Subject: two-station nesting router with a loading robot

We build woodworking machines, and our dealers keep asking for a CNC router for sofa-frame workshops: a gantry machine with two stations and a robot that loads the sheets. While one sheet is cut, the next must be laid on the other station. We plan 60 machines a year.

The sheets are 2440 x 1220 mm, plywood up to 25 mm and MDF up to 18 mm thick, and the plywood is often bowed. The robot must carry 50 kg, from packs on a stand 550 mm high. A 12 mm cutter should go through 25 mm plywood in one pass at 20 m/min, and rapid moves should reach 45 m/min. Slots and tenons must fit without filing, so parts should hold 0.3 mm. A frame needs only one or two cutters. Users own ISO 30 holders, up to 3 kg with the tool.

The workshops are small. Inside its fence the cell may take 8 m by 5.5 m, with 2.7 m of headroom apart from the extraction hose; electrical cabinet and vacuum pumps stand outside. Everything together must stay under 4.5 t. Users have 380 V three-phase with 24 kW to spare, air at 6 bar, 140 mm extraction hose, and vacuum 0.8 bar below room pressure in 48 mm hose. There is fine dust everywhere. The machine must satisfy EN ISO 19085-3.

Dealers' fitters do the service with ordinary hand tools, so wearing parts should be standard items that they can order anywhere.

Our works has welding, sheet metal, turning, milling, grinding, woodworking and paint shops. Regular suppliers do castings, forgings, extrusions, mouldings, gears, springs, plating and electronics.

---

## What the sheets and the cutter ask for

A 25 mm plywood sheet weighs 2.44 x 1.22 x 0.025 x 650 = 48 kg, so the 50 kg rating is a real load. The hardest cut removes 12 x 25 x 333 = 100,000 mm³/s. At an assumed 100 N/mm² that is 10 kW; at 24,000 rpm the cutter's rim runs at 15 m/s, so the force is about 660 N. I plan on 2 m/s² of acceleration, and take the gantry as 430 kg, with 140 kg of carriage and slide on it.

## Two tables in a row

Tables side by side would shorten the machine but add at least 1.22 m to its depth. With the loader and a sheet held out, this layout is 4.64 m deep; side by side it would be 5.86 m, over the 5.5 m limit. Moving tables in one row would need about twice their own length, 9.8 m. So two tables lie end to end, 420 mm apart, and one gantry serves both. The cutter travels 5,415 x 1,350 mm over tables that span 5,300 x 1,220 mm.

## A straight bed without a casting

The bed is welded from S235 hollow section, with side tubes of 150 x 250 x 8 mm, then stress relieved and milled. Cast with 20 mm walls, the same sections would weigh 20/8 x 7.2/7.85 = 2.3 times as much. On a bed of about 1,900 kg that alone nearly uses up the 4.5 t.

Rails and racks sit on the bed's side faces, with the teeth down, so that chips fall off. Both lie against one milled shoulder. Each 6 m way is two rails, 2,960 and 3,040 mm long, whose joint misses the joints of the seats.

## Driving the gantry

A 40 mm ball screw nearly 6 m long whips at about 300 rpm even with both ends fixed; with a 25 mm lead, 50 m/min needs 2,000 rpm. Racks win. Each leg has a 4.8 N m servo, a 10:1 reducer and a pinion of 200 mm a turn, which give 4.8 x 10 x 0.92 / 0.0318 = 1,390 N. With the carriage at the end of its travel, one pinion carries 96% of the carriage's load: 0.96 x (140 x 2 + 660) + 430 = 1,330 N. The servo's peak of 4.1 kN covers friction and its own inertia. The cross axis uses the same drive and needs 940 N. At 50 m/min the servo turns at 2,500 of its 3,000 rpm.

The beam is a 150 x 250 x 8 mm tube on legs 1,600 mm apart. In mid-span 660 N bends it by F L³/(48 E I) = 0.012 mm, and twist adds about 0.01 mm at the cutter. The joints, guides and slide will decide the accuracy, so their seats are milled or faced.

## The cutting head

A bought 12 kW, air-cooled spindle takes the ISO 30 holders. With one or two cutters a job, a tool magazine would only add travel and dust traps. Tools are changed by hand, with a release button on the head and a length setter between the tables.

The slide, about 50 kg plus a 3 kg tool, pulls with 520 N. A 25 x 10 ball screw gives 2π x 4.8 x 0.9 / 0.010 = 2.7 kN. An air cylinder of 32 mm bore balances up to 480 N, and the servo has a brake. Saddle and slide are milled from 25 mm aluminium plate, because they ride on every move. A brush shoe on its own 100 mm cylinder follows the sheet and feeds the 140 mm hose. Glued on, its strip brush could not be changed with hand tools, so six M3 screws clamp it between a welded rim and a stainless band.

## Holding bowed plywood

Vacuum cannot grip a sheet that it does not touch. Two 70 mm rollers therefore press the sheet down, 433 mm ahead of the cutter and 177 mm behind it. Each is pulled down by two cylinders of 50 mm bore: 2 x 990 N at 6 bar. Raised, they clear 53 mm.

Below lie phenolic tables with four vacuum zones each, under MDF spoilboards that can be skimmed. Twelve sinking pins locate the sheets.

## Bringing the next sheet

An overhead portal would have to cross above the dust port at 2.42 m, which leaves 0.28 m for bridge, lift and sheet. A six-axis arm would do, but a level sheet needs only travel, lift, swing and wrist. A fixed column midway would need 1.92 m of reach to both table centres, and the same arm would droop 57% more than at 1.65 m. So the column rides on a track bolted to the bed.

The reach follows from the sheet. Its half-diagonal is 1,364 mm and the column's cover stands 182 mm out; 1,650 mm leaves 104 mm for turning. The arm, a 120 x 80 x 6 mm tube, droops about 1 mm under payload and gripper; column and bearings add to that, and the sprung cups take it up.

- **Swing:** 50 x 9.81 x 1.65 = 0.81 kN m of payload, and about as much again from arm and gripper, tilt a main bearing rated at 2.16 kN m. Braking the travel in line with the arm would add about 0.6 kN m and pass that rating, so the controller lets the loader travel only with its arm across the track. The drive gives 4.8 x 121 x 0.8 = 465 N m; reaching 60°/s in one second takes about 300. Stopping in 0.4 s takes about 750, within the servo's peak of 1,380.
- **Lift:** about 145 kg pulls with 1.4 kN; the screw gives 2.7 kN and its servo has a brake.
- **Wrist:** a stop from 60°/s in 0.4 s takes about 40 kg m² x 2.6 rad/s² = 105 N m, against a limit of 130.
- **Travel:** about 400 kg x 2 m/s² = 800 N, against 1,390.

Nine 125 mm cups hang on two circuits, each with its own ejector, non-return valve and tank. Either circuit holds the sheet level alone: in a 0.4 s stop, with friction taken as 0.5, four cups need (490 + 50 x 4.3 / 0.5) / 49,100 = 0.019 N/mm², or 0.2 bar.

## Processes at sixty a year

Sawn tube and laser-cut plate need no patterns or dies, and the weldments are machined only where something is guided or bolted true. Covers are folded DC01 sheet, powder coated. Guides, reducers, servos and bearings are bought in standard sizes, and ball screws with their ends machined to order.

## Lines and stops

Energy chains carry the lines along the bed, across the beam and over the head, and a fourth follows the loader. The spindle's cable has a lane of its own. On a stop the drives brake before they lose torque. The loader's ramp is held to 0.4 s to spare the swing bearing.

## Building and servicing it

The bed is welded, milled, painted and levelled. Vacuum parts, pins and tables follow, then rails, racks and skirts, the track, the legs with the rear press roller, the beam with its carriage, the head, the front roller, and last the loader's column, arm and gripper. Jack screws set rack mesh and belt tension. The tower's sides, the grease hatches and the column's cap come off with hex keys.

## Check against the brief

- **Loading during cutting:** missed in part. No sheet can be laid down while the cutter is in the last 240 mm of the first station or the first 50 mm of the second, because the gantry overhangs the gap. A sheet swung in to the second station also needs room over the gap, which lengthens the wait. The tables must stand at least 300 mm further apart, 240 for the overhang and the rest for the cutter's run-out and some air beside a bowed sheet, on a bed and track longer by as much, which takes 7.25 m of floor; how to bring the second sheet in clear of the gap has to be worked out.
- **Sheets, 50 kg and the 550 mm stand:** met; the lift pulls 1.4 of 2.7 kN, the swing bearing bears about 1.6 of 2.16 kN m, and the cups reach down to 529 mm.
- **One-pass cut at 20 m/min:** to be tested; 10 of 12 kW by estimate.
- **Rapids:** met along and across the bed, 50 m/min; the vertical axis makes 10 m/min.
- **0.3 mm parts:** to be tested.
- **Bowed sheets:** to be tested. Each roller lifts before the sheet's end, so the ends rely on vacuum.
- **ISO 30 holders, 3 kg:** met by taper and slide, 520 N against 2.7 kN; the speed that the spindle's bearings allow with 3 kg has to be asked of its maker.
- **Floor:** met in normal work, about 7.25 x 4.64 m with the tables moved apart and a sheet kept parallel to the bed, but missed if the controller fails, because it alone keeps the loader from reaching further. A safety controller must watch its travel, swing and wrist together and stop it inside the fence, because a limit on each alone lets a turned sheet sweep the 1.28 + 1.65 m from table to pack plus 1.36 m at each end, 5.65 m in all; the stopping distance has to be worked out, and drives that report their position safely cost more.
- **Headroom:** met, 2.43 m.
- **Mass:** to be weighed: 3,750 kg judging by machines of this size, about 4 t by adding up the drawn parts, and 0.3 m more of bed and track at 340 kg/m adds 0.1 t.
- **24 kW at 380 V:** to be tested. Rated shaft powers add up to 23.25 kW, and losses would take that past 24, but the axes do not all pull at once; the highest draw of a cycle has to be worked out first.
- **Vacuum and extraction connections:** met in diameter, but the dust port's stay leaves only 35 mm of tube for the hose and its clip, against 40 mm at the other hose ends; the port must be longer.
- **Air at 6 bar:** met at the cylinders; the inlet with its filter and dump valve belongs to the separate cabinet.
- **EN ISO 19085-3:** to be tested.
- **Fine dust:** to be tested. Guides and ball screws have wipers, but the cover over the loader's circuit board has no seal and must get one.
- **Service:** missed for the ball screws, whose ends are machined to order. They must get catalogue ends, and their bearings, couplings and motor plates have to be laid out afresh to suit. Guide blocks, racks, belt, bearings, cups and strip brush are standard. The dust curtain is our own part, cut from stock 1.5 mm silicone sheet with the old one as a pattern; a trial must still show a grade that stops thrown cutter tips. Pressed bearings need a puller, which must come with the machine but is not in the parts list yet.

Other trade-offs remain. The gantry's drive cover passes the loader's turntable with 10 mm of air. The tower over the head's circuit board keeps chips off but is not sealed against fine dust, so the board sits under a box of its own, with a foam seal and eight cable glands. Racks and loader are greased by hand. Opening the fence to take off parts stops both machines, so one station cannot be cleared while the other cuts. That stays open: a guard between the stations has to be worked out, or the buyer asked whether the stop is acceptable.

The model below still lacks the wider gap between the tables with the second sheet's way in, the safety controller with its drives that report their position safely, the ball screws' catalogue ends, the longer dust port, the seal for the loader's board, the bearing puller and, unless the buyer accepts the stop, a guard between the stations. The loader's stopping distance and the highest power draw are not yet worked out, the spindle's speed with 3 kg of holder and tool is not yet known, and the curtain's grade is not yet chosen. All of this must be settled before it is released.

design.py (build123d, millimetres) builds the pieces and their assembly, and ends with product, the parts list, where each made piece names the folder of its shop programs. Its other words: bodies: what moves as one, the first standing still; joins: how the copies of a body hold; joints: a tree, each at 0 in the pose drawn; stops: copies that meet at the end of a range; couples: gears, screws, belts and cables; cables: drawn only; order: each copy with the way it comes from, and how far; show: about six seconds of the product at work; yearly: how many are made in a year; spec: the ratings, loads, sizes and flows of such a product; drives: what moves each axis; tools: tool points with their payload; tolerances: datums, sizes and fits that matter, by piece. Part 1 of 7:

FILE: design.py
"""Two-station sofa-frame CNC router with a column loader on a track.

x runs along the bed (axis Y of the controller), y across it (axis X), z up.
"""
import math
from collections import defaultdict
from contextlib import contextmanager

from build123d import *


X, Y, Z = Vector(1, 0, 0), Vector(0, 1, 0), Vector(0, 0, 1)


def both(size, centre=0):
    return [centre - size, centre + size]


def row(count, pitch, centre=0):
    return [centre + (k - (count - 1) / 2) * pitch for k in range(count)]


def grid(xs, ys, zs):
    xs, ys, zs = (v if isinstance(v, list) else [v] for v in (xs, ys, zs))
    return [(x, y, z) for x in xs for y in ys for z in zs]


def ring(circle, angles, z, x=0):
    return [(x + circle / 2 * math.cos(math.radians(a)), circle / 2 * math.sin(math.radians(a)), z) for a in angles]


# Screws: ISO 261 pitches, ISO 273 clearance holes, ISO 4762 and ISO 7380 heads
PITCH = {3: 0.5, 5: 0.8, 6: 1, 8: 1.25, 10: 1.5, 12: 1.75, 20: 2.5}
CLEAR = {3: 3.4, 5: 5.5, 6: 6.6, 8: 9, 10: 11, 12: 13.5}
WIDE = {5: 6.5, 6: 7.5}  # clearance in panels and across bends
COUNTERBORE = {6: (11, 7), 8: (14, 10), 10: (18, 11)}
CAP_HEAD = {3: (5.5, 2.5), 5: (8.5, 4), 6: (10, 5), 8: (13, 6), 10: (16, 8), 12: (18, 10)}
BUTTON_HEAD = {5: (9.5, 2.75, 3), 6: (10.5, 3.3, 4), 8: (14, 4.4, 5)}
WASHER = (12, 6.4, 1.6)  # ISO 7089 M6
CLINCH = {3: (4.2, 6.3, 1.5), 5: (6.4, 8.7, 2)}  # shank, body, height
CLINCH_HOLE, LEAD_IN, BUSH_HOLE, EYE_D = CLINCH[5][0], 0.5, 24, 50
CORNERS, EIGHTHS = range(45, 360, 90), row(8, 45)

# Bed; hollow sections are (width, height, wall)
BED_L, BED_SIDE, BED_TOP, SILL_BOTTOM = 6000, 710, 700, 140
BED_MID = BED_L / 2
SIDE_TUBE, SILL_TUBE, POST_TUBE = (150, 250, 8), (150, 100, 6), (200, 100, 6)
CROSS_TUBE, TIE_TUBE, DECK_TUBE = (100, 200, 5), (100, 80, 4), (80, 140, 6)
TUBE_Y = BED_SIDE - SIDE_TUBE[0] / 2
BED_INSIDE = BED_SIDE - SIDE_TUBE[0]
SIDE_Z, SILL_Z = BED_TOP - SIDE_TUBE[1] / 2, SILL_BOTTOM + SILL_TUBE[1] / 2
SILL_TOP = SILL_BOTTOM + SILL_TUBE[1]
POST_H = BED_TOP - SIDE_TUBE[1] - SILL_TOP
FOOT_X = sorted([BED_MID, *both(1385, BED_MID), *both(2875, BED_MID)])
FOOT_PLATE, FOOT_Y, FOOT_Z = (240, 260, 25), 650, 55
FOOT_TOP = FOOT_Z + FOOT_PLATE[2]
GUSSET_T, GUSSET_X, LEVELLER_Y = 12, 106, 95
RAIL_GUARD = (100, 5)

# Tables
TABLE_L, TABLE_W, TABLE_T, SPOIL_T = 2440, 1220, 25, 22
TABLE_LIP, STATION_PITCH = 7, 2860  # the tables overhang the deck, up to the locating heads
STATION_X = [TABLE_L / 2 - TABLE_LIP + k * STATION_PITCH for k in range(2)]
DECK_TOP, DECK_Z = BED_TOP + DECK_TUBE[1], BED_TOP + DECK_TUBE[1] / 2
DECK_SIDE = TABLE_W / 2 - TABLE_LIP
DECK_Y = DECK_SIDE - DECK_TUBE[0] / 2
TABLE_TOP = DECK_TOP + TABLE_T
WORK_Z = TABLE_TOP + SPOIL_T
BEARER_X, TABLE_SCREW_X, TABLE_SINK = row(6, (TABLE_L - 2 * TABLE_LIP - DECK_TUBE[0]) / 5), row(6, 440), (14, 9)
ZONES, ZONE_CELLS, CELL, GROOVE_W, GROOVE_DEPTH = grid(both(600), both(280), 0), (11, 5), 100, 8, 6
PORT_X, PORT_Y, PORT_D, TAIL_COLLAR = both(550), [-130, 330], 40, 5
GAP_PLATE, TAIL_PLATE = (2435, 2782), (5295, 5990)  # from x, to x
DECK_PLATE_W, DECK_PLATE_T, DECK_PLATE_EDGE = 1200, 4, 100
SETTER_AT, SETTER_H, SETTER_SCREWS = (2610, 400), 36, both(28)  # tool setter, below the rollers' way

# Skirts and end covers
SKIRT_T, SKIRT_Z, SKIRT_SCREW_Z, SKIRT_SEAM = 2, (178, 498), [208, 480], 1405
MID_SKIRT_SCREW_X, END_SKIRT_SCREW_X = row(5, 665), [1470, 2140, 2880]  # from the bed's middle
GAUGE_X, GAUGE_Z, GAUGE_HOLE = 2140, 395, 64
GAUGE_CIRCLE, GAUGE_ANGLES = 76, (90, 210, 330)
VALVE_X, VALVE_Z, VALVE_HOLE = row(4, 200), 280, 62
MANIFOLD_TUBE, MANIFOLD_L, MANIFOLD_END_T, OUTLET_PIPE = (100, 60, 6), 800, 5, (48, 2, 70)
VALVE_Y, VALVE_BORE, VALVE_FLANGE, VALVE_SCREWS = MANIFOLD_TUBE[0] / 2 - BED_INSIDE, 32, (76, 10), both(31)
VALVE_SEAL, SEAL_GROOVE = (40, 5), (6.6, 3.7)  # O-ring: bore, cord; its groove in the valve's flange: width, depth
ZONE_HOSE, MAIN_HOSE, CUFF_L = (38, 46), (48, 54), 40  # bore, outside
COVER_T, COVER_RETURN, COVER_FRONT, COVER_HALF = 1.5, 24, -120, 485
COVER_KNEE, COVER_Z, COVER_BROW = (-52, 668), (150, 680), 579
COVER_SCREW_X, COVER_SCREW_Z = COVER_RETURN / 2, [*SKIRT_SCREW_Z, 560]
RECESS_Z, RECESS_DEPTH = (232, 375), 14
CAP_LIP, CAP_RIDGE, CAP_SCREW_Y, CAP_SCREW_Z = (558, 583), (-35, 712), row(3, 430), (568, 724)
CAP_TOP_SCREW_Y = row(3, 300)
PANEL_SIZE, PANEL_Y, PANEL_BUTTONS = (230, 90, 3), -360, row(3, 62)
PANEL_SCREWS = both(103), both(34)
STATION_BOX, STATION_BOX_X, STATION_BOX_Z, STATION_KEYS = (200, 68, 60), [175, 5850], 780, row(4, 44)
STATION_SCREWS = both(108)
STOP_BOX, STOP_BOX_SCREWS, BEAM_STOP, TRACK_STOP_X, TRACK_STOP_Z = (64, 64, 56), both(40), (-880, 1190), [850, 5150], 330

# Air cylinders: (body across, bore, rod, stroke, length of the rod's bearing)
PIN_CYLINDER, ROLLER_CYLINDER, BALANCE_CYLINDER, SHOE_CYLINDER = (45, 32, 14, 20, 44), (64, 50, 20, 50, 14), (45, 32, 14, 300, 14), (42, 25, 12, 100, 14)
CYLINDER_END, PISTON_T = 14, 12
PIN_Y, SIDE_PIN_X, PIN_Z, PIN_NECK, PIN_SINK = [row(4, 320), row(4, 260)], both(900), 825, 8, 6
PIN_PLATE_T, PIN_PLATE_SCREWS, PIN_AIR_HOLE = 8, [(-55, -20), (-55, -70)], (-100, -50)
PIN_CAP_D, PIN_CAP_T = 44, 12

# Profile rails: (width, height, screw, pitch, counterbore depth); blocks: (width, length, height, hole pitch, screw)
RAIL_30, BLOCK_30, RAIL_L = (28, 26, 8, 80, 12), (60, 97, 45, 40, 8), 2000  # HGR30, HGH30CA
RAIL_25, BLOCK_25 = (23, 22, 6, 60, 9), (48, 84, 40, 35, 6)  # HGR25, HGH25CA
RAIL_HOLES = row(25, RAIL_30[3])
LONG_RAILS = (2960, 3040)  # the two lengths of a 6 m way; both bridge a joint of the seats

# Rack axes; offsets are across the seat, from its middle
SEAT_W, SEAT_T, NARROW_SEAT, SHOULDER_H = 90, 12, 40, 3
RAIL_OFFSET, RACK_OFFSET, BUFFER_OFFSET = 26, -17, -67
MODULE, HELIX, PINION_TEETH, PINION_TURN, PINION_W = 2, 19.53, 30, 200, 22
PINION_R = PINION_TURN / math.tau
RACK_L, RACK_SIZE, RACK_BACK, RACK_HOLES = 1000, 24, 8, row(8, 125)
RACK_LINE = RACK_BACK - RACK_SIZE + MODULE
PINION_OFFSET = RACK_OFFSET + RACK_LINE - PINION_R
SEAT_RACK_HOLES = [x + at for at in row(2, RACK_L) for x in RACK_HOLES]
SEAT_Y, SEAT_Z = BED_SIDE + SEAT_T, 639
MOUNT_T = 20
DRIVE_HEIGHT = BLOCK_30[2] + MOUNT_T
PINION_Z = RACK_SIZE - PINION_W / 2 - DRIVE_HEIGHT
REDUCER_PLATE, REDUCER_PLATE_SCREWS = (170, 110, 12), (both(70), both(38))
REDUCER_RATIO, REDUCER_L, REDUCER_SPIGOT, REDUCER_CIRCLE, REDUCER_SHAFT = 10, 110, 80, 100, 22
PINION_HUB_L, SHAFT_SHOULDER, SHAFT_SETBACK, SHAFT_THREAD_L, END_WASHER = 13, 30, 1, 19, (28, 8.4, 4)  # the shaft has a DIN 332 D centre hole, M8
JACK_BLOCK, JACK_Y, JACK_SCREWS = (50, 16, 14), -68, both(16)
SERVO_SIZE, SERVO_SPIGOT, SERVO_CIRCLE, SERVO_SHAFT, SERVO_FLANGE = 110, 95, 130, (19, 35), 12  # 110 frame
SERVO_L, SERVO_TORQUE, SERVO_PEAK = {"Servo": 170, "Brake servo": 195, "Wrist servo": 120}, 4.8, 14.3
BUFFER_BLOCK, BUFFER_SCREWS, BUFFER_L = (60, 30, 36), [-50, -30], 30
STRIKER, STRIKER_SCREWS = (35, 40, 51), both(11)
SWITCH_SIZE, SWITCH_SCREWS = (36, 18, 18), both(5.5)

# Gantry
GANTRY_X, Y_BUFFER_X, Y_STRIKER_X, Y_BLOCK_X = 2260, 150, 95, both(150)
BOX_HALF, BOX_Z, BOX_OUT, BOX_WALL, BOX_TOP_T = 212, (490, 700), 945, 12, 16
BOX_IN = SEAT_Y + DRIVE_HEIGHT
BOX_SCREW_Z, ACCESS_AT, ACCESS_PLATE = [20, 190], (72, 100), (136, 55, 2)
Y_SWITCH_X, SWITCH_WAY_X, Y_BRACKET_X = 175, 140, -150
DRIVE_COVER_W, DRIVE_COVER = 287, [(0, 8), (153, 8), (153, 154), (60, 198), (0, 198)]
LEG_TUBE, LEG_Y, LEG_Z = (150, 150, 8), 800, (BOX_Z[1] + BOX_TOP_T, 1109)
LEG_CAP, BEAM_PAD, LEG_SCREWS, LEG_DOWEL_Y = (170, 270, 18), (110, 260, 18), (both(35), both(108)), 108
BEAM_TUBE, BEAM_L, BEAM_BOTTOM, BEAM_CAP_T = (150, 250, 8), 2000, 1145, 5
BEAM_Z, BEAM_TOP = BEAM_BOTTOM + BEAM_TUBE[1] / 2, BEAM_BOTTOM + BEAM_TUBE[1]
BEAM_FRONT, BEAM_BACK = both(BEAM_TUBE[0] / 2, GANTRY_X)
X_SEAT, X_RAIL_Z, TOP_BAR, X_RACK = BEAM_FRONT - SEAT_T, [1170, 1420], (50, 48), 2295
X_BUFFER_Y, X_BUFFER_Z = 905, 1290
GUARD_L, GUARD_T, GUARD_SCREW_X, GUARD_SCREW_Y = 1100, 2, -35, row(4, 340)
VALVE_PLATE_X, VALVE_PLATE_Z, VALVE_PLATE_SCREWS, BRACKET_T, SERVICE_T = (-205, 50), 1062, both(30), 6, 8
ISLAND_X, ISLAND_SCREWS, REGULATOR_X, REGULATOR_SCREWS, EAR_T = -150, both(44), -150, both(30), 5
OILER_X, OILER_Z, OILER_SCREWS, OILER_PLATE_SCREWS = 90, 930, (both(72), 78), (-45, [-10, 30])
METER_Z, METER_SCREWS, LEG_PORT_Y, LEG_PORT_Z, LEG_PORT_D = 900, both(48), 16, 1040, 80
BED_ISLAND_Y, HEAD_ISLAND, AIR_DROP = 170, (212, -150), (-210, 42)
SADDLE_METER_Z, SLIDE_METER, SHELF_OIL_WAYS = sum(X_RAIL_Z) / 2, (135, 7), grid(9, both(16), 0)

# Press rollers; x from the gantry's centre
ROLLER_D, ROLLER_WALL, ROLLER_L, ROLLER_Z = 70, 4, 1390, 975
ROLLER_X, TIE_X, TIE_Z, TIE_D = [-755, -145], [-695, -221], 1005, 22
GUIDE_X, LIFT_X = [[-735, -565], [-240]], [-650, -158]
GUIDE_Y, GUIDE_D, GUIDE_L, GUIDE_STUD = 805, 25, 164, (16, 2, 29)  # stud: thread, pitch, length
BUSH_SIZE, BUSH_Z, BUSH_SCREWS = (60, 46, 80), 952, (both(23), both(28))
CARRIER_T, CARRIER_Z, CARRIER_STEP = 12, (900, 1022), 17
CARRIER_Y = GUIDE_Y - BUSH_SIZE[1] / 2 - CARRIER_T
LUG_SIZE, LUG_Z = (32, 46, 12), 905
ARM_SHELF_Z, ARM_SHELF_T, ARM_WEB_T, ARM_SCREWS, ARM_DOWELS = 820, 10, 12, (both(32), both(20, 785)), (both(46), 785)
LIFT_SCREWS = both(25)
CUP_D, CUP_H, CUP_CIRCLE, CUP_SPIGOT, END_FLOAT = 92, 18, 76, 50, 1
BEARING_6205, BEARING_6004, BEARING_PAIR = (25, 33.6, 52, 15), (20, 27, 42, 12), (20, 30, 47, 28)  # bore, race, outside, width

# Energy chains and trays
CHAIN_W, Y_CHAIN_W, CHAIN_WALL, CHAIN_H, CHAIN_PITCH, CHAIN_SCREWS, CHAIN_END_T = 80, 100, 7, 42, 56, both(22), 5
CHAIN_GAP = CHAIN_END_T + 0.5
Y_CHAIN, X_CHAIN, Z_CHAIN, LOADER_CHAIN = (1050, 120, 1760), (463, 136, 620), (196, 136, 540), (1410, 103, 1070)  # fixed run, radius, moving run
CHAIN_BRACKET, CHAIN_REACH, CHAIN_FOOT = (100, 70, 45, 3), 60, 30
TRAY_W, TRAY_H, TRAY_T, TRAY_L, BEAM_TRAY_L = 110, 30, 3, 2850, 1900
BEAM_TRAY_Z, BEAM_TRAY_Y, CHAIN_START, GUSSET_EYE = 1368, row(4, 610), 3100, (45, -42)

# Carriage and slide
CARRIAGE_Y, CARRIAGE_W, CARRIAGE_T, CARRIAGE_TOP, Z_RAIL_L = 230, 400, 25, 1700, 580
CARRIAGE_BACK = X_SEAT - BLOCK_30[2]
CARRIAGE_FACE = CARRIAGE_BACK - CARRIAGE_T
X_BLOCK_Y, X_STRIKER_Y = both(130), (CARRIAGE_W - STRIKER[0]) / 2
X_SWITCH, X_SWITCH_WAY, Z_SWITCH = (120, 165), (120, 140), (125, 1660)  # the X switch and its lead's hole lie under the motor shelf
X_DOG_X, X_DOG_Y = CARRIAGE_BACK + X_SWITCH[0], both(635, X_SWITCH[1] + 20)  # on the beam's top; each meets the switch's head 40 before the buffer
SHELF_L, SHELF_TOP, SHELF_SCREW_Y = 362, BEAM_TOP + SEAT_T + DRIVE_HEIGHT, [*both(38), *both(178)]
X_PINION = X_RACK - RACK_LINE + PINION_R
RIB_SIZE, RIB_Y, RIB_SCREW_X, RIB_SCREW_Z = (150, 20, 160), both(115), [45, 115], [48, 125]
BOARD_SIZE, BOARD_HOLES, BOARD_SPACER, BOARD_X = (70, 100, 1.6), (both(30), both(45)), 8, 60
POWER_PLUG, VALVE_PLUGS, SENSOR_PLUGS = (0, 41, 0), grid(26, row(4, 15, -9), 0), grid(-26, row(4, 15, -9), 0)
SCREW_D, SCREW_LEAD, SCREW_X, LIFT_RAIL_Y, SLIDE_GAP = 25, 10, -32.5, both(70), 65
BLOCK_Z, NUT_SEAT_Z, NUT_HOUSING, RISER_BAR_L = both(99), -79, (59, 72, 65), 252
NUT_D, NUT_FLANGE, NUT_CIRCLE, NUT_ANGLES = 40, 62, 51, (45, 90, 135, 225, 270, 315)  # DIN 69051 nut
NUT_SCREWS = both(27), [NUT_SEAT_Z + 12, NUT_SEAT_Z + 36]
BLOCK_SCREWS = [y + s for y in LIFT_RAIL_Y for s in both(BLOCK_25[3] / 2)], [z + s for z in BLOCK_Z for s in both(BLOCK_25[3] / 2)]
HEAD_T, HEAD_SCREW_Y, RETAINER_T, RETAINER_CIRCLE, BEARING_NIP = 35, row(3, 24), 6, 59, 0.7
BEARING_TOP = HEAD_T + BEARING_NIP  # the pair stands proud of its seat, so that the retainer clamps it
SCREW_FOOT, SCREW_FOOT_Y, SCREW_FOOT_Z = (60, 84, 50), both(31), [10, 40]
RING_BUFFER, TOP_BUFFER, TOP_BUFFER_X = (54, 28, 20), (20, 25), -(SLIDE_GAP + BLOCK_25[2]) / 2
DATUM_PIN_Y, DATUM_PIN_END, DATUM_PIN_OUT = LIFT_RAIL_Y[1] - RAIL_25[0] / 2 - 3, 70, 4
POST_L, POST_SPIGOT, MOTOR_PLATE_T = 60, (14, 4), 12
SLIDE_Z, SLIDE_T, SLIDE_W, SLIDE_SPAN = 1409, 25, 340, (-194, 140)
SLIDE_FACE = CARRIAGE_FACE - SLIDE_GAP - SLIDE_T
SPINDLE_REACH, NOSE_Z, SPINDLE_EAR_T, SPINDLE_SCREWS = 75, 1090, 16, (both(85), [1240, 1370, 1450])
SPINDLE_X, SPINDLE_W, NOSE_L = SLIDE_FACE - SPINDLE_REACH, 140, 120
HOLDER_L, CUTTER_D, CUTTER_OUT = 60, 12, 45
TIP_Z = NOSE_Z - HOLDER_L - CUTTER_OUT
BALANCE_Y, BALANCE_Z, YOKE_Z, YOKE_T, YOKE_Y = -135, 1465, 1640, 6, (-205, -100)
YOKE_SCREWS, Z_CHAIN_Y, Z_CHAIN_END = (both(20, BALANCE_Y), [1500, 1535]), -165, 1595
SHOE_Z, SHOE_T, SHOE_R, BRUSH_H, SHOE_LIFT_X = NOSE_Z, 10, 78, 90, -10
BRUSH_W, BRUSH_GRIP, BRUSH_RIM_T, BRUSH_BAND_T = 7, 20, 3, 2  # the brush is clamped between rim and band
GUIDED_W, GUIDED_RODS, GUIDED_ROD_D, GUIDED_PLATE_T, GUIDED_NECK, GUIDED_SCREWS = 92, both(35), 16, 12, 16, both(20)  # guided cylinder
SHOE_LIFT_Y, SHOE_LIFT_Z = (SPINDLE_W + SHOE_CYLINDER[0]) / 2, SHOE_Z + SHOE_T + GUIDED_NECK + SHOE_CYLINDER[3]

# Hood, tower and dust hose
HOOD_BACK, HOOD_BOTTOM, HOOD_L, HOOD_W, HOOD_H, HOOD_BEVEL, HOOD_T, HOOD_RIM = 2135, 1161, 535, 620, 557, 90, 1.5, 80
WINDOW_W, WINDOW_H, WINDOW_R, WINDOW_X, WINDOW_Z, WINDOW_LAP, WINDOW_T, TAPE_T = 340, 432, 70, -220, 275, 12, 3, 1
BAND_H, BAND_T, CURTAIN_T, CURTAIN_DROP, CURTAIN_END = 28, 2, 1.5, 165, -120
BAND_SCREW_X, BAND_SCREW_Y = [-60, -240, -420], both(150)
WING_T, WING_H, WING_IN, WING_Z, WING_SCREW_Y, WING_SCREW_Z, HOOD_SCREW_X = 3, 510, 170, 1445, 185, row(3, 235), -11
HOOD_SCREW_Z = [WING_Z + z - HOOD_BOTTOM for z in WING_SCREW_Z]
BALANCE_REGULATOR, RELEASE_BUTTON = (280, 215), (262, 90)  # out from the middle and up from the bracket's
TOWER_T, TOWER_X, TOWER = 2.5, CARRIAGE_BACK + 2, [(355, 0), (355, 280), (255, 418), (0, 418)]
TOWER_SCREW_X, TOWER_BRACKET_Y, TOWER_INLET_Y, TOWER_LUG = [40, 315], -100, 110, (24, 6)
TOWER_BACK, TOWER_TOP = TOWER_X + TOWER[0][0], SHELF_TOP + TOWER[-1][1]
X_CHAIN_X = TOWER_BACK + CHAIN_REACH
X_CHAIN_TOP = BEAM_TRAY_Z + TRAY_T + 2 * X_CHAIN[1] + CHAIN_H
Z_CHAIN_X = SLIDE_FACE - YOKE_T - CHAIN_GAP + 2 * Z_CHAIN[1]
HOSE_X, HOSE_Z, HOSE_D, HOSE_RISE, HOSE_R, HOSE_LEAN, HOSE_CUFF = 1785, 1500, 140, 310, 970, 28, 40
PORT_L, RISER_L, DUCT_WALL, DUST_HOSE = 140, 60, 2, (HOSE_D, HOSE_D + 5)
STAY_X, STAY_W, STAY_T, STAY_FOOT, STAY_SCREWS = 2190, 50, 8, (100, 160, 5), (both(38), both(68))

# Loader
TRACK_Y, TRACK_TUBE, TRACK_GAUGE, TRACK_Z = 1280, (120, 200, 4), 500, 190
TRACK_TOP, TRACK_W = TRACK_Z + TRACK_TUBE[1], TRACK_GAUGE + TRACK_TUBE[0]
TRACK_END_H, TRACK_END_T, PLUG_T, PLUG_SCREWS = 238, 8, 10, (36, row(3, 76))
GLAND_AT, GLAND_BORE, GLAND_L, GLAND_SCREWS, INLET_BOARD = (30, 135), 56, 42, both(36), (120, 110)
BOARD_COVER, BOARD_COVER_SCREWS, FAN_OUT = (90, 120, 60), both(70), (0, -24, 0)
BOARD_BOX_SCREWS, BOARD_BOX_FOOT = (both(32), both(70)), 4  # the head board's sealed box
SLEEPER_TUBE, SLEEPER_X, SLEEPER_FLANGE = (100, 100, 4), sorted(both(2300, BED_MID) + both(750, BED_MID)), (200, 12, 92)
SLEEPER_SPAN = (BED_SIDE + SLEEPER_FLANGE[1], TRACK_Y + TRACK_W / 2 + 20)
SLEEPER_Z, SLEEPER_SCREWS, TRACK_PAD = TRACK_Z - SLEEPER_TUBE[1] / 2, (both(76), 161), (70, 70, 20)
Y_CHAIN_Y, LOADER_CHAIN_Y, LOADER_CHAIN_X, ROUTER_GLAND_X = BOX_IN + CHAIN_REACH, TRACK_Y - 125, -170, 560
STOP_BLOCK, STOP_SCREWS, BIG_BUFFER = (80, 50, 80), grid(both(28), both(14), 0), (63, 50)
BUFFER_BEAM_X, TRACK_BUFFER_Y, TRACK_BUFFER_DROP = [240, 5950], 70, 37
INLET_COVER_X, INLET_COVER_Y, INLET_COVER_SCREWS = (-TRACK_END_T, 280), (-130, TRACK_W / 2), grid(both(18), [-100, 160], 0)
LOADER_X, TROLLEY_SPAN, TROLLEY_BLOCK_X, TROLLEY_DRIVE_X = 2700, (-250, 400), [-190, 340], 300
TROLLEY_TOP = TRACK_TOP + SEAT_T + DRIVE_HEIGHT
TROLLEY_STOPS = grid([TROLLEY_SPAN[0] + STOP_BLOCK[0] / 2, TROLLEY_SPAN[1] - STOP_BLOCK[0] / 2], TRACK_BUFFER_Y, 0)
SWING_RATIO, SWING_D, SWING_H, SWING_FLANGE_T, SWING_CASE_CIRCLE, SWING_OUT_CIRCLE = 121, 222, 84, 25, 200, 120
TURNTABLE_D, TURNTABLE_T, TURNTABLE_CIRCLE, COLUMN_FOOT_T, SWING_PILOT, CASE_PILOT = 340, 25, 300, 18, 60, 170
JACK_THREADS, SWING_RANGE, SWING_OVERRUN, DOG_R = ring(230, CORNERS, 0), 100, 3, 140
SWING_POSE, WRIST_RANGE = -90, 100
COLUMN_Z = TROLLEY_TOP + SWING_H + TURNTABLE_T + COLUMN_FOOT_T

# Column and arm; x from the column's axis, with the arm along -x
COLUMN_TUBE, COLUMN_TOP, COLUMN_PORT_Z, LIFT_RAIL_L, LIFT_BED_W = (100, 200, 6), 2120, 860, 1420, 170
LIFT_FACE = -COLUMN_TUBE[0] / 2 - CARRIAGE_T
SHROUD_Z, SHROUD_H, SHROUD_BEVEL, SHROUD_SCREW_Z, SHROUD_PLAY = 1565, 1720, 18, row(3, 500), 3
STRIP_T, STRIP_FLANGE, STRIP_SPACER = 2, 15, 15
SHROUD_FRONT = LIFT_FACE + 2 * SCREW_X - CARRIAGE_T - STRIP_SPACER - STRIP_T
STRIP_SCREW_Z = [COLUMN_TOP - LIFT_RAIL_L + SCREW_FOOT[2] / 2 - SHROUD_Z, COLUMN_TOP + HEAD_T / 2 - SHROUD_Z]
SHROUD_BACK, SHROUD_TOP, COLUMN_CAP_SCREWS = COLUMN_TUBE[0] / 2 - 2, SHROUD_Z + SHROUD_H / 2, (both(70), both(15, COLUMN_TOP - 30))
HATCH_SIZE, HATCH_AT, HATCH_LAP, HATCH_SCREWS = (125, 110), (-92, 380), 18, both(46)
LIFT_Z, LIFT_PLATE, CHEEK_T, CHEEK_L, CHEEK_BOX, BRIDGE_T = 1960, (12, 194, 280), 8, 260, 220, 3
LIFT_PLATE_FACE = LIFT_FACE - SLIDE_GAP - LIFT_PLATE[0]
# A 2440 x 1220 sheet turns 104 clear of the column's cover, and the wrist passes the tables' middle by 370.
ARM_TUBE, ARM_Z, REACH, ARM_NOSE, NOSE_RAKE, ARM_GAP = (120, 80, 6), 1935, 1650, 330, 35, 36
CHEEK_SCREWS = [-60, -235], both(16)
JUNCTION_SIZE, JUNCTION_AT, JUNCTION_SCREWS = (80, 110, 30), (-115, 92), both(47)
ARM_BOTTOM, ARM_TOP = both(ARM_TUBE[1] / 2, ARM_Z)
BELT_SPAN, BELT_W, BELT_T, PULLEY_D, PULLEY_RIM, WRIST_D = 1180, 32, 2.5, 93.6, 100, 25  # AT10, 30 teeth
ANGLE_BOX_AXIS, ANGLE_BOX_FACE, ANGLE_BOX_FOOT, ANGLE_BOX_SCREWS, WRIST_RATIO, WRIST_LIMIT = 57, -76, 11, both(40), 100, 130
BELT_PLATE, BELT_SLOT, BELT_SLOTS = ((-232, 86), 100, 10), (7, 15), grid([-214, 68], both(36), 0)
BELT_JACK_X, ARM_NUT_BAR, PULLEY_HUB, PULLEY_GRUB_Z, WRIST_SPACER = BELT_PLATE[0][0] - 14, (210, 54, 10), 52, 24, 13
HAND_HOLE, HAND_HOLE_X, HAND_HOLE_SCREWS = (52, 130), [40, BELT_SPAN - 40], both(76)
FLANGE_D, FLANGE_CIRCLE, FLANGE_PILOT, FLANGE_T = 63, 50, 31.5, 12  # ISO 9409-1-50-4-M6
KEY, WRIST_THREAD_L = (8, 40, 4), 16  # DIN 6885 keyway: width, length, depth
FLANGE_Z = ARM_BOTTOM - CUP_H - END_FLOAT - 2 - FLANGE_T

# Cup frame
FRAME_TUBE, FRAME_L, FRAME_Y, FRAME_PLATE = (40, 60, 4), 1970, both(325), (400, 690, 10)
FRAME_TOP = FLANGE_Z - FRAME_PLATE[2]
FRAME_SCREW_X, FRAME_TIE_X = row(3, 170), both(780)
SUCKER_X, MID_SUCKER_X, SUCKER_D, SUCKER_Z, STEM_D, STEM_THREAD = row(4, 640), 165, 125, 1640, 16, (136, 240)
EJECTOR_X, EJECTOR_SIZE, EJECTOR_SCREWS, EJECTOR_FOOT = -895, (84, 68, 80), both(22), 12
RELEASE_SIZE, RELEASE_SCREWS = (110, 50, 30), both(38)
CHECK_X, CHECK_L, CHECK_D, CHECK_Z, CHECK_SCREWS = [-260, 360], 135, 20, 22, both(15)
TANK_D, TANK_L, TANK_Y, TANK_DROP, TANK_SCREWS = 56, 340, both(70), 34, both(120)

# Earth screws M6, on masked spots
BED_EARTH_X, BEAM_EARTH_Y, SHELF_EARTH, LUG_REACH = 450, [-975, 780], (250, 150, 0), 20
INLET_EARTH, TROLLEY_EARTH, COLUMN_EARTH_Z = (-70, 135), (254, -245, 0), 760


# ---------------------------------------------------------------- features

ON_BASE = (Align.CENTER, Align.CENTER, Align.MIN)
ORIGIN = [(0, 0, 0)]


def span(size):
    """Limits of a size: a pair stands as it is, a number is centred."""
    return tuple(sorted(size)) if isinstance(size, tuple) else (-size / 2, size / 2)


def frame(origin, x_dir, z_dir):
    return Plane(origin, x_dir=x_dir, z_dir=z_dir).location


def block(x, y, z, mode=Mode.ADD):
    limits = [span(v) for v in (x, y, z)]
    with Locations(tuple(low for low, _ in limits)):
        Box(*(high - low for low, high in limits), align=Align.MIN, mode=mode)


def pegs(spots, way, d, length, mode=Mode.ADD):
    with Locations(*[Plane(spot, z_dir=way) for spot in spots]):
        Cylinder(d / 2, length, align=ON_BASE, mode=mode)


def holes(spots, way, d, depth):
    pegs(spots, way, d, depth, Mode.SUBTRACT)


def blind_threads(spots, way, d, depth):
    holes(spots, way, d, depth)
    holes(spots, way, d - PITCH[d], depth + 3 * PITCH[d])


def counterbores(spots, way, d, depth):
    holes(spots, way, CLEAR[d], depth)
    holes(spots, way, *COUNTERBORE[d])


def bored_seat(spot, way, d, depth):
    """A bore with a lead-in at its mouth."""
    holes([spot], way, d, depth)
    with Locations(Plane(spot, z_dir=way)):
        Cone(d / 2 + LEAD_IN, d / 2, LEAD_IN, align=ON_BASE, mode=Mode.SUBTRACT)


def raise_sketch(sketch, plane, length, mode=Mode.ADD):
    low, high = span(length)
    extrude(plane.offset(low) * sketch, high - low, dir=plane.z_dir, mode=mode)


def prism(plane, outline, length, mode=Mode.ADD, radius=0):
    with BuildSketch() as section:
        Polygon(*outline, align=None)
        if radius:
            fillet(section.vertices(), radius)
    raise_sketch(section.sketch, plane, length, mode)


def pad(plane, u, v, length, radius, mode=Mode.ADD):
    """A rectangle with round corners, raised from a plane."""
    (u0, u1), (v0, v1) = span(u), span(v)
    prism(plane, [(u0, v0), (u1, v0), (u1, v1), (u0, v1)], length, mode, radius)


def slots(plane, spots, width, length, depth, turn=90):
    with BuildSketch() as section:
        with Locations(*spots):
            SlotOverall(length, width, rotation=turn)
    raise_sketch(section.sketch, plane, depth, Mode.SUBTRACT)


def hexagon(flats, length, mode=Mode.ADD):
    with BuildSketch() as section:
        RegularPolygon(flats / 2, 6, major_radius=False)
    raise_sketch(section.sketch, Plane.XY, length, mode)


def box_tube(plane, section, length):
    """EN 10219 hollow section."""
    width, height, wall = section
    pad(plane, width, height, length, 2 * wall)
    pad(plane, width - 2 * wall, height - 2 * wall, length, wall, Mode.SUBTRACT)


def sleeve(outside, inside, length):
    low, high = span(length)
    pegs([(0, 0, low)], Z, outside, high - low)
    holes([(0, 0, low)], Z, inside, high - low)


def turned(profile, mode=Mode.ADD):
    """Revolves (diameter, z) corners about z."""
    with BuildSketch(Plane.XZ) as section:
        Polygon(*[(d / 2, z) for d, z in profile], align=None)
    revolve(section.sketch, Axis.Z, mode=mode)


def fold(plane, path, t, length, radius=None):
    """Sheet of thickness t, folded along a path; the metal lies left of it."""
    radius = radius or t
    face = [Vector(p) for p in path]
    ways = [(b - a).normalized() for a, b in zip(face, face[1:])]
    lefts = [Z.cross(way) for way in ways]
    back = [p + (a + b) * (t / (1 + a.dot(b))) for p, a, b in zip(face, [lefts[0], *lefts], [*lefts, lefts[-1]])]
    with BuildSketch() as section:
        Polygon(*[(p.X, p.Y) for p in face + back[::-1]], align=None)
        for k in range(1, len(face) - 1):
            inner, outer = (back[k], face[k]) if ways[k - 1].cross(ways[k]).Z > 0 else (face[k], back[k])
            fillet(section.vertices().sort_by_distance(inner)[0], radius)
            fillet(section.vertices().sort_by_distance(outer)[0], radius + t)
    raise_sketch(section.sketch, plane, length)


def block_holes(centres, z):
    """Screw places of size 30 blocks."""
    return [spot for x, y, _ in centres for spot in grid(both(BLOCK_30[3] / 2, x), both(BLOCK_30[3] / 2, y), z)]


def lift_rail_holes(length):
    return row(length // RAIL_25[3] + 1, RAIL_25[3])


def long_rail_holes(length):
    return row(length // RAIL_30[3], RAIL_30[3])


def drive_seat(at):
    """Window and threads that take a rack drive and its jack lug."""
    with Locations(at):
        holes(ORIGIN, -Z, REDUCER_SPIGOT + 16, MOUNT_T)
        holes(grid(*REDUCER_PLATE_SCREWS, 0), -Z, 8, MOUNT_T)
        holes(grid(JACK_SCREWS, JACK_Y, 0), -Z, 6, MOUNT_T)


def datum_pins(length, x=0):
    return grid(x, DATUM_PIN_Y, [-DATUM_PIN_END, DATUM_PIN_END - length])


def screw_axis_seat(length):
    """Threads for two size 25 rails and a ball screw's head and foot; the master rail is pushed against two dowels."""
    blind_threads(grid(0, LIFT_RAIL_Y, [z - length / 2 for z in lift_rail_holes(length)]), X, 6, 15)
    blind_threads(grid(0, SCREW_FOOT_Y, [z - length for z in SCREW_FOOT_Z]), X, 8, 18)
    blind_threads(grid(CARRIAGE_T / 2, HEAD_SCREW_Y, 0), -Z, 8, 18)
    holes(datum_pins(length), X, 6, CARRIAGE_T)


def servo_seat(at):
    """Spigot recess, threads and room for the input hub in a gearbox's motor face."""
    with Locations(at):
        holes(ORIGIN, -Z, SERVO_SPIGOT + 0.04, 5)
        holes(ORIGIN, -Z, 36.1, 42)
        holes(ORIGIN, -Z, 15, 64)
        holes(ring(SERVO_CIRCLE, CORNERS, 0), -Z, 8, 16)


def cylinder_length(cylinder):
    return cylinder[4] + cylinder[3] + PISTON_T + CYLINDER_END


def cylinder_holes(cylinder, x):
    """The two cross holes of a free-mount cylinder."""
    across = cylinder[0] / 2 - 6
    return [(x, across, -7), (x, -across, 7 - cylinder_length(cylinder))]


def guided_holes(x):
    return grid(x, GUIDED_SCREWS, [-20, 20 - cylinder_length(SHOE_CYLINDER)])


def pin_seats(frames):
    """Threads and an air hole in a deck tube for each locating pin."""
    with Locations(*frames):
        holes([(0, y, z) for y, z in PIN_PLATE_SCREWS], X, 6, DECK_TUBE[2])
        holes([(0, *PIN_AIR_HOLE)], X, BUSH_HOLE, DECK_TUBE[0])


def deck_plate_screws(plate):
    return [plate[0] + DECK_PLATE_EDGE, plate[1] - DECK_PLATE_EDGE]


def hood_plan(grow):
    half, front, bevel = HOOD_W / 2 + grow, -HOOD_L - grow, HOOD_BEVEL + grow * (2 - math.sqrt(2))
    return [(0, half), (front + bevel, half), (front, half - bevel), (front, bevel - half), (front + bevel, -half), (0, -half)]


def band_screws(grow):
    """Places and outward directions of the screws that hold the curtain."""
    sides = [(grid(BAND_SCREW_X, s * (HOOD_W / 2 + grow), BAND_H / 2), Y * s) for s in both(1)]
    return [*sides, (grid(-HOOD_L - grow, BAND_SCREW_Y, BAND_H / 2), -X)]


WINDOWS = [Plane((WINDOW_X, s * HOOD_W / 2, WINDOW_Z), x_dir=X, z_dir=-Y * s) for s in both(1)] + [Plane((-HOOD_L, 0, WINDOW_Z), x_dir=Y, z_dir=X)]
CAP_EAVE, CAP_TOP = Vector(COVER_FRONT - SKIRT_T, 0, CAP_LIP[1]), Vector(CAP_RIDGE[0], 0, CAP_RIDGE[1])
CAP_SLOPE = Plane((CAP_EAVE + CAP_TOP) / 2, x_dir=-Y, z_dir=(CAP_TOP - CAP_EAVE).cross(Y))
PANEL_AT = CAP_SLOPE.location * Pos(-PANEL_Y, 0, 0)
CUFF_AT = Pos(HOSE_R, 0, HOSE_RISE) * Rot(0, HOSE_LEAN, 0) * Pos(-HOSE_R, 0, 0)
SWING_DOG = Rot(0, 0, 180) * Pos(0, DOG_R)
SWING_STOPS = [Rot(0, 0, s * (SWING_RANGE + SWING_OVERRUN)) * SWING_DOG * Pos(-s * (STOP_BLOCK[0] + BIG_BUFFER[1]), 0) * Rot(0, 0, 90 - 90 * s) for s in both(1)]
ANGLE_BOX_MOTOR = frame((ANGLE_BOX_FACE, 0, ANGLE_BOX_AXIS), Y, -X)
SHOE_LIFT_AT = frame((SHOE_LIFT_X, SPINDLE_W / 2, SHOE_LIFT_Z - NOSE_Z), -Y, -Z)


# ---------------------------------------------------------------- bed

SKIRT_SCREW_X = [*MID_SKIRT_SCREW_X, *[s * x for s in both(1) for x in END_SKIRT_SCREW_X]]


def make_side_tube():
    face, wall = SIDE_TUBE[0] / 2, SIDE_TUBE[2]
    buffer_x = [s * (BED_MID - Y_BUFFER_X - x) for s in both(1) for x in BUFFER_SCREWS]
    with BuildPart() as tube:
        box_tube(Plane.YZ, SIDE_TUBE, BED_L)
        holes(grid(SKIRT_SCREW_X, face, SKIRT_SCREW_Z[1] - SIDE_Z), -Y, 6, wall)
        holes(grid(both(BED_MID - COVER_SCREW_X), face, [z - SIDE_Z for z in COVER_SCREW_Z[1:]]), -Y, 6, wall)
        holes(grid(buffer_x, face, SEAT_Z + BUFFER_OFFSET - SIDE_Z), -Y, 6, wall)
    return tube.part


def sill():
    box_tube(Plane.YZ, SILL_TUBE, BED_L)
    holes(grid(SKIRT_SCREW_X + both(BED_MID - COVER_SCREW_X), SILL_TUBE[0] / 2, SKIRT_SCREW_Z[0] - SILL_Z), -Y, 6, SILL_TUBE[2])


def make_near_sill():
    with BuildPart() as tube:
        sill()
    return tube.part


def make_far_sill():
    flange_x = [at + x - BED_MID for at in SLEEPER_X for x in SLEEPER_SCREWS[0]]
    with BuildPart() as tube:
        sill()
        holes(grid([*flange_x, BED_EARTH_X - BED_MID], SILL_TUBE[0] / 2, SLEEPER_SCREWS[1] - SILL_Z), -Y, 6, SILL_TUBE[2])
    return tube.part


def make_post():
    with BuildPart() as tube:
        box_tube(Plane.XY, POST_TUBE, (0, POST_H))
    return tube.part


def make_cross_tube():
    with BuildPart() as tube:
        box_tube(Plane.XZ, CROSS_TUBE, 2 * BED_INSIDE)
        holes(grid(-CROSS_TUBE[0] / 2, [BED_ISLAND_Y + y for y in ISLAND_SCREWS], 0), X, 5, CROSS_TUBE[2])
    return tube.part


def make_sill_tie():
    with BuildPart() as tube:
        box_tube(Plane.XZ, TIE_TUBE, 2 * BED_INSIDE)
    return tube.part


def deck_side(side):
    width, height, wall = DECK_TUBE
    mitred = [(-BED_MID, side * width / 2), (width - BED_MID, -side * width / 2), (BED_MID - width, -side * width / 2), (BED_MID, side * width / 2)]
    box_tube(Plane.YZ, DECK_TUBE, BED_L)
    prism(Plane.XY, mitred, height, Mode.INTERSECT)
    holes(grid([at + x - BED_MID for at in STATION_X for x in TABLE_SCREW_X], 0, height / 2), -Z, 6, wall)
    holes(grid([x - BED_MID for plate in (GAP_PLATE, TAIL_PLATE) for x in deck_plate_screws(plate)], 0, height / 2), -Z, 6, wall)


def make_near_deck_tube():
    box_x = [at + x - BED_MID for at in STATION_BOX_X for x in STATION_SCREWS]
    with BuildPart() as tube:
        deck_side(-1)
        holes(grid(box_x, -DECK_TUBE[0] / 2, STATION_BOX_Z - DECK_Z), Y, 5, DECK_TUBE[2])
        holes(grid([x - BED_MID for x in STATION_BOX_X], -DECK_TUBE[0] / 2, STATION_BOX_Z - DECK_Z), Y, BUSH_HOLE, DECK_TUBE[0])
    return tube.part


def make_far_deck_tube():
    pins = [Pos(at + x - BED_MID, DECK_TUBE[0] / 2, PIN_Z - DECK_Z) * Rot(0, 0, -90) for at in STATION_X for x in SIDE_PIN_X]
    with BuildPart() as tube:
        deck_side(1)
        pin_seats(pins)  # side pins
    return tube.part


def bearer(pins, length=2 * (DECK_SIDE - DECK_TUBE[0])):
    box_tube(Plane.XZ, DECK_TUBE, length)
    holes([(0, 0, DECK_TUBE[1] / 2)], -Z, 6, DECK_TUBE[2])
    if pins:
        pin_seats([Pos(-DECK_TUBE[0] / 2, y, PIN_Z - DECK_Z) for y in pins])


def deck_end(pins):
    half = DECK_TUBE[0] / 2
    bearer(pins, 2 * DECK_SIDE)
    prism(Plane.XY, [(-half, -DECK_SIDE), (half, half - DECK_Y), (half, DECK_Y - half), (-half, DECK_SIDE)], DECK_TUBE[1], Mode.INTERSECT)
    holes(grid(-half, CAP_TOP_SCREW_Y, CAP_SCREW_Z[1] - DECK_Z), X, 5, DECK_TUBE[2])


def make_deck_head():
    with BuildPart() as tube:
        deck_end(PIN_Y[0])
    return tube.part


def make_deck_tail():
    with BuildPart() as tube:
        deck_end([])
    return tube.part


def make_bearer():
    with BuildPart() as tube:
        bearer([])
    return tube.part


def make_station_bearer():
    with BuildPart() as tube:
        bearer(PIN_Y[1])
    return tube.part


def make_chip_ledge():
    with BuildPart() as bar:
        block(BED_L, RAIL_GUARD[0], (0, RAIL_GUARD[1]))
    return bar.part


def make_foot_plate():
    with BuildPart() as plate:
        pad(Plane.XY, *FOOT_PLATE[:2], (0, FOOT_PLATE[2]), 6)
        holes([(0, LEVELLER_Y, 0)], Z, 20, FOOT_PLATE[2])
    return plate.part


def make_foot_gusset():
    height, toe = SILL_BOTTOM - FOOT_TOP, FOOT_PLATE[1] / 2 - 6
    with BuildPart() as plate:
        prism(Plane.YZ, [(-toe, 0), (toe, 0), (toe, 5), (BED_SIDE - FOOT_Y, height), (BED_INSIDE - FOOT_Y, height), (-toe, 5)], GUSSET_T)
    return plate.part


def make_foot_web():
    with BuildPart() as plate:
        block(2 * GUSSET_X - GUSSET_T, GUSSET_T, (0, SILL_BOTTOM - FOOT_TOP))
    return plate.part


def make_guide_seat():
    with BuildPart() as bar:  # three lengths to a side
        block(RAIL_L, SEAT_W, (-SEAT_T, 0))
        block(RAIL_L, (RACK_OFFSET + RACK_BACK, RAIL_OFFSET - RAIL_30[0] / 2), (0, SHOULDER_H))  # datum for both rail and rack
        holes(grid(RAIL_HOLES, RAIL_OFFSET, 0), -Z, 8, SEAT_T)
        holes(grid(SEAT_RACK_HOLES, RACK_OFFSET, 0), -Z, 6, SEAT_T)
    return bar.part


def switch_target():
    """A home switch passes 3 over its top."""
    length, width, height = BUFFER_BLOCK
    block((-length, 0), width, (0, height))
    counterbores(grid(BUFFER_SCREWS, 0, height), -Z, 6, height)


def make_buffer_holder():
    with BuildPart() as holder:
        switch_target()
        blind_threads([(0, 0, BUFFER_BLOCK[2] / 2)], -X, 8, 15)
    return holder.part


def make_switch_dog():
    with BuildPart() as dog:
        switch_target()
    return dog.part


def make_striker():
    with BuildPart() as striker:
        block(STRIKER[0], STRIKER[1], (-STRIKER[2], 0))
        blind_threads(grid(0, STRIKER_SCREWS, 0), -Z, 8, 18)
    return striker.part


def table_screws(z):
    return grid(TABLE_SCREW_X, both(DECK_Y), z) + grid(BEARER_X, 0, z)


def make_vacuum_table():
    along, across = ZONE_CELLS
    with BuildPart() as table:
        block(TABLE_L, TABLE_W, (-TABLE_T, 0))
        for x, y, _ in ZONES:
            pad(Plane.XY, tuple(both((along * CELL + GROOVE_W) / 2, x)), tuple(both((across * CELL + GROOVE_W) / 2, y)), (-GROOVE_DEPTH, 0), GROOVE_W / 2, Mode.SUBTRACT)
        with Locations(*ZONES), GridLocations(CELL, CELL, along, across):
            block(CELL - GROOVE_W, CELL - GROOVE_W, (-GROOVE_DEPTH, 0))
        holes(grid(PORT_X, PORT_Y, 0), -Z, PORT_D, TABLE_T)
        holes(table_screws(0), -Z, CLEAR[6], TABLE_T)
        holes(table_screws(0), -Z, *TABLE_SINK)
    return table.part


def make_spoilboard():
    with BuildPart() as board:
        block(TABLE_L, TABLE_W, (0, SPOIL_T))
    return board.part


def make_manifold():
    top, wall = MANIFOLD_TUBE[1] / 2, MANIFOLD_TUBE[2]
    with BuildPart() as tube:
        box_tube(Plane.YZ, MANIFOLD_TUBE, MANIFOLD_L)
        with Locations(*grid(VALVE_X, 0, top)):
            holes(ORIGIN, -Z, VALVE_BORE, wall)
            holes(grid(VALVE_SCREWS, VALVE_SCREWS, 0), -Z, 6, wall)
        holes([(0, 0, top)], -Z, 4, wall)  # gauge line
    return tube.part


def manifold_end():
    pad(Plane.XY, MANIFOLD_TUBE[0] - 6, MANIFOLD_TUBE[1] - 2, (0, MANIFOLD_END_T), 9)


def make_manifold_cap():
    with BuildPart() as plate:
        manifold_end()
    return plate.part


def make_manifold_outlet():
    with BuildPart() as plate:
        manifold_end()
        holes(ORIGIN, Z, OUTLET_PIPE[0] - 2 * OUTLET_PIPE[1], MANIFOLD_END_T)
    return plate.part


def make_outlet_pipe():
    d, wall, length = OUTLET_PIPE
    with BuildPart() as pipe:
        sleeve(d, d - 2 * wall, (0, length))
    return pipe.part


def deck_plate(plate):
    pad(Plane.XY, (0, plate[1] - plate[0]), DECK_PLATE_W, (0, DECK_PLATE_T), 4)
    holes(grid([x - plate[0] for x in deck_plate_screws(plate)], both(DECK_Y), 0), Z, WIDE[6], DECK_PLATE_T)


def make_gap_plate():
    with BuildPart() as plate:
        deck_plate(GAP_PLATE)
        with Locations((SETTER_AT[0] - GAP_PLATE[0], SETTER_AT[1])):
            holes(ORIGIN, Z, 18, DECK_PLATE_T)
            holes(grid(SETTER_SCREWS, 0, 0), Z, 5, DECK_PLATE_T)
    return plate.part


def make_tail_plate():
    with BuildPart() as plate:
        deck_plate(TAIL_PLATE)
    return plate.part


def skirt(length, screw_x):
    pad(Plane.XZ, length, (0, SKIRT_Z[1] - SKIRT_Z[0]), SKIRT_T, 2)
    holes(grid(screw_x, -SKIRT_T / 2, [z - SKIRT_Z[0] for z in SKIRT_SCREW_Z]), Y, WIDE[6], SKIRT_T)


def end_skirt():
    skirt((SKIRT_SEAM + 1 - GAUGE_X, BED_MID - COVER_RETURN - 1 - GAUGE_X), [x - GAUGE_X for x in END_SKIRT_SCREW_X])


def make_middle_skirt():
    with BuildPart() as sheet:
        skirt(2 * SKIRT_SEAM - 2, MID_SKIRT_SCREW_X)
    return sheet.part


def make_plain_skirt():
    with BuildPart() as sheet:
        end_skirt()
    return sheet.part


def make_control_skirt():
    with BuildPart() as sheet:
        end_skirt()
        holes(grid(VALVE_X, -SKIRT_T / 2, VALVE_Z - SKIRT_Z[0]), Y, VALVE_HOLE, SKIRT_T)
        with Locations(frame((0, SKIRT_T / 2, GAUGE_Z - SKIRT_Z[0]), X, -Y)):
            holes(ORIGIN, Z, GAUGE_HOLE, SKIRT_T)
            holes(ring(GAUGE_CIRCLE, GAUGE_ANGLES, 0), Z, CLINCH[3][0], SKIRT_T)
    return sheet.part

def make_end_cover():
    side, height, brow = BED_SIDE + COVER_T, COVER_Z[1] - COVER_Z[0], COVER_BROW - COVER_Z[0]
    half = [(COVER_RETURN, side), (-12, side), COVER_KNEE, (COVER_FRONT, COVER_HALF)]
    knee, arch = COVER_KNEE[1] - 4, RECESS_Z[1] - COVER_Z[0]
    with BuildPart() as cover:
        fold(Plane.XY, half + [(x, -y) for x, y in half[::-1]], COVER_T, (0, height))
        prism(Plane.YZ, [(-knee, height), (-COVER_HALF - 4, brow), (COVER_HALF + 4, brow), (knee, height)], (COVER_FRONT, 0), Mode.SUBTRACT)
        prism(Plane.YZ, [(-470, 0), (470, 0), (405, arch), (-405, arch)], (COVER_FRONT, 0), Mode.SUBTRACT)
        block((-2, COVER_RETURN), 2 * side, (brow + 10, height), Mode.SUBTRACT)  # clears the guide seats
        holes(grid(COVER_SCREW_X, -side, [z - COVER_Z[0] for z in COVER_SCREW_Z]), Y, WIDE[6], 2 * side)
        holes(grid(COVER_FRONT, CAP_SCREW_Y, CAP_SCREW_Z[0] - COVER_Z[0]), X, CLINCH_HOLE, COVER_T)
    return cover.part


def make_recess_panel():
    with BuildPart() as panel:
        fold(Plane.XZ, [(0, 0), (RECESS_DEPTH, 0), (RECESS_DEPTH, RECESS_Z[0] - RECESS_Z[1])], COVER_T, 2 * COVER_HALF - 20)
    return panel.part


def make_end_cap():
    run, wide = (CAP_TOP - CAP_EAVE).length / 2 - 4, BED_SIDE - 10
    path = [(CAP_EAVE.X, CAP_LIP[0]), (CAP_EAVE.X, CAP_LIP[1]), CAP_RIDGE, (-SKIRT_T, CAP_RIDGE[1]), (-SKIRT_T, CAP_SCREW_Z[1] + 9)]
    drop = Pos(0, 0, -BED_TOP)
    with BuildPart() as cap:
        fold(Plane.XZ, [(x, z - BED_TOP) for x, z in path[::-1]], SKIRT_T, 2 * wide)
        for s in both(1):
            corner = [(s * (COVER_HALF + 4), -run - 40), (s * (COVER_HALF + 4), -run), (s * wide, run - 8), (s * wide, -run - 40)]
            prism(Plane(drop * CAP_SLOPE.location), corner, 60, Mode.SUBTRACT)
        holes(grid(CAP_EAVE.X, CAP_SCREW_Y, CAP_SCREW_Z[0] - BED_TOP), X, WIDE[5], SKIRT_T)
        holes(grid(0, CAP_TOP_SCREW_Y, CAP_SCREW_Z[1] - BED_TOP), -X, WIDE[5], SKIRT_T)
        with Locations(drop * PANEL_AT):
            holes(grid(PANEL_BUTTONS, 0, 0), -Z, 42, SKIRT_T)
            holes(grid(*PANEL_SCREWS, 0), -Z, CLINCH_HOLE, SKIRT_T)
    return cap.part


def make_key_panel():
    with BuildPart() as panel:
        pad(Plane.XY, *PANEL_SIZE[:2], (0, PANEL_SIZE[2]), 5)
        holes(grid(PANEL_BUTTONS, 0, 0), Z, 20.5, PANEL_SIZE[2])
        holes(grid(*PANEL_SCREWS, 0), Z, CLEAR[5], PANEL_SIZE[2])
    return panel.part


def make_pin_bracket():
    with BuildPart() as plate:
        pad(Plane.YZ, (-72, 28), (-cylinder_length(PIN_CYLINDER), 0), (-PIN_PLATE_T, 0), 3)
        slots(Plane.YZ, PIN_PLATE_SCREWS, 7, 15, (-PIN_PLATE_T, 0))
        holes(cylinder_holes(PIN_CYLINDER, 0), -X, 5, PIN_PLATE_T)
    return plate.part


def make_locating_head():
    """Raised, the cap's rim stops the sheet 1.5 off the table's edge, and its top stays under an 18 sheet's. It sinks beside the sheet, below rollers and cutter."""
    top = WORK_Z - PIN_SINK - PIN_Z - PIN_NECK
    under = top - PIN_CAP_T
    with BuildPart() as head:
        turned([(0, 0), (21, 0), (22, 0.5), (22, under), (PIN_CAP_D - 1, under), (PIN_CAP_D, under + 0.5), (PIN_CAP_D, top - 3), (PIN_CAP_D - 6, top), (0, top)])
        blind_threads(ORIGIN, Z, 10, 20)
    return head.part


# ---------------------------------------------------------------- rack drives and gantry

def make_reducer_plate():
    length, width, t = REDUCER_PLATE
    with BuildPart() as plate:
        pad(Plane.XY, length, width, (0, t), 6)
        bored_seat((0, 0, t), -Z, REDUCER_SPIGOT, t)
        counterbores(ring(REDUCER_CIRCLE, CORNERS, 0), Z, 6, t)
        slots(Plane.XY, grid(*REDUCER_PLATE_SCREWS, 0), CLEAR[8], 14, (0, t))
    return plate.part


def make_jack_lug():
    length, width, t = JACK_BLOCK
    with BuildPart() as lug:
        block(length, width, (0, t))
        holes(grid(JACK_SCREWS, 0, 0), Z, CLEAR[6], t)
        holes([(0, -width / 2, t / 2)], Y, 6, width)
    return lug.part


Y_BRACKET_Z = TRACK_Z + TRAY_T + 2 * Y_CHAIN[1] + CHAIN_H + CHAIN_GAP


def make_side_plate():
    with BuildPart() as plate:
        block(2 * BOX_HALF, (BOX_Z[0] - SEAT_Z, BOX_Z[1] - SEAT_Z), (-MOUNT_T, 0))
        drive_seat(Pos(0, PINION_OFFSET))
        holes(block_holes(grid(Y_BLOCK_X, RAIL_OFFSET, 0), 0), -Z, CLEAR[8], MOUNT_T)
        holes(grid(both(Y_STRIKER_X), [BUFFER_OFFSET + y for y in STRIKER_SCREWS], 0), -Z, CLEAR[8], MOUNT_T)
        holes(grid(both(Y_SWITCH_X), [BUFFER_OFFSET + y for y in SWITCH_SCREWS], 0), -Z, 3, MOUNT_T)
        holes(grid(both(SWITCH_WAY_X), BUFFER_OFFSET, 0), -Z, 20.5, MOUNT_T)
        holes(grid([Y_BRACKET_X + x for x in CHAIN_SCREWS], Y_BRACKET_Z + CHAIN_FOOT - SEAT_Z, 0), -Z, 5, MOUNT_T)
    return plate.part


def make_box_wall():
    depth = BOX_OUT - BOX_IN
    with BuildPart() as wall:
        block(BOX_WALL, (0, depth), (0, BOX_Z[1] - BOX_Z[0]))
        holes([(-BOX_WALL / 2, *ACCESS_AT)], X, 12, BOX_WALL)
        holes(grid(-BOX_WALL / 2, both(40, ACCESS_AT[0]), ACCESS_AT[1]), X, 36, BOX_WALL)
        blind_threads(grid(0, depth, BOX_SCREW_Z), -Y, 5, 11)
    return wall.part


def make_box_top():
    with BuildPart() as plate:
        pad(Plane.XY, 2 * BOX_HALF, (BED_SIDE + 6 - LEG_Y, BOX_OUT - LEG_Y), (0, BOX_TOP_T), 4)
        pad(Plane.XY, 130, (-11, 65), (0, BOX_TOP_T), 10, Mode.SUBTRACT)  # cable way into the leg
    return plate.part


def make_access_plate():
    with BuildPart() as plate:
        pad(Plane.XY, *ACCESS_PLATE[:2], (0, ACCESS_PLATE[2]), 14)
        holes(ORIGIN, Z, CLEAR[12], ACCESS_PLATE[2])
    return plate.part
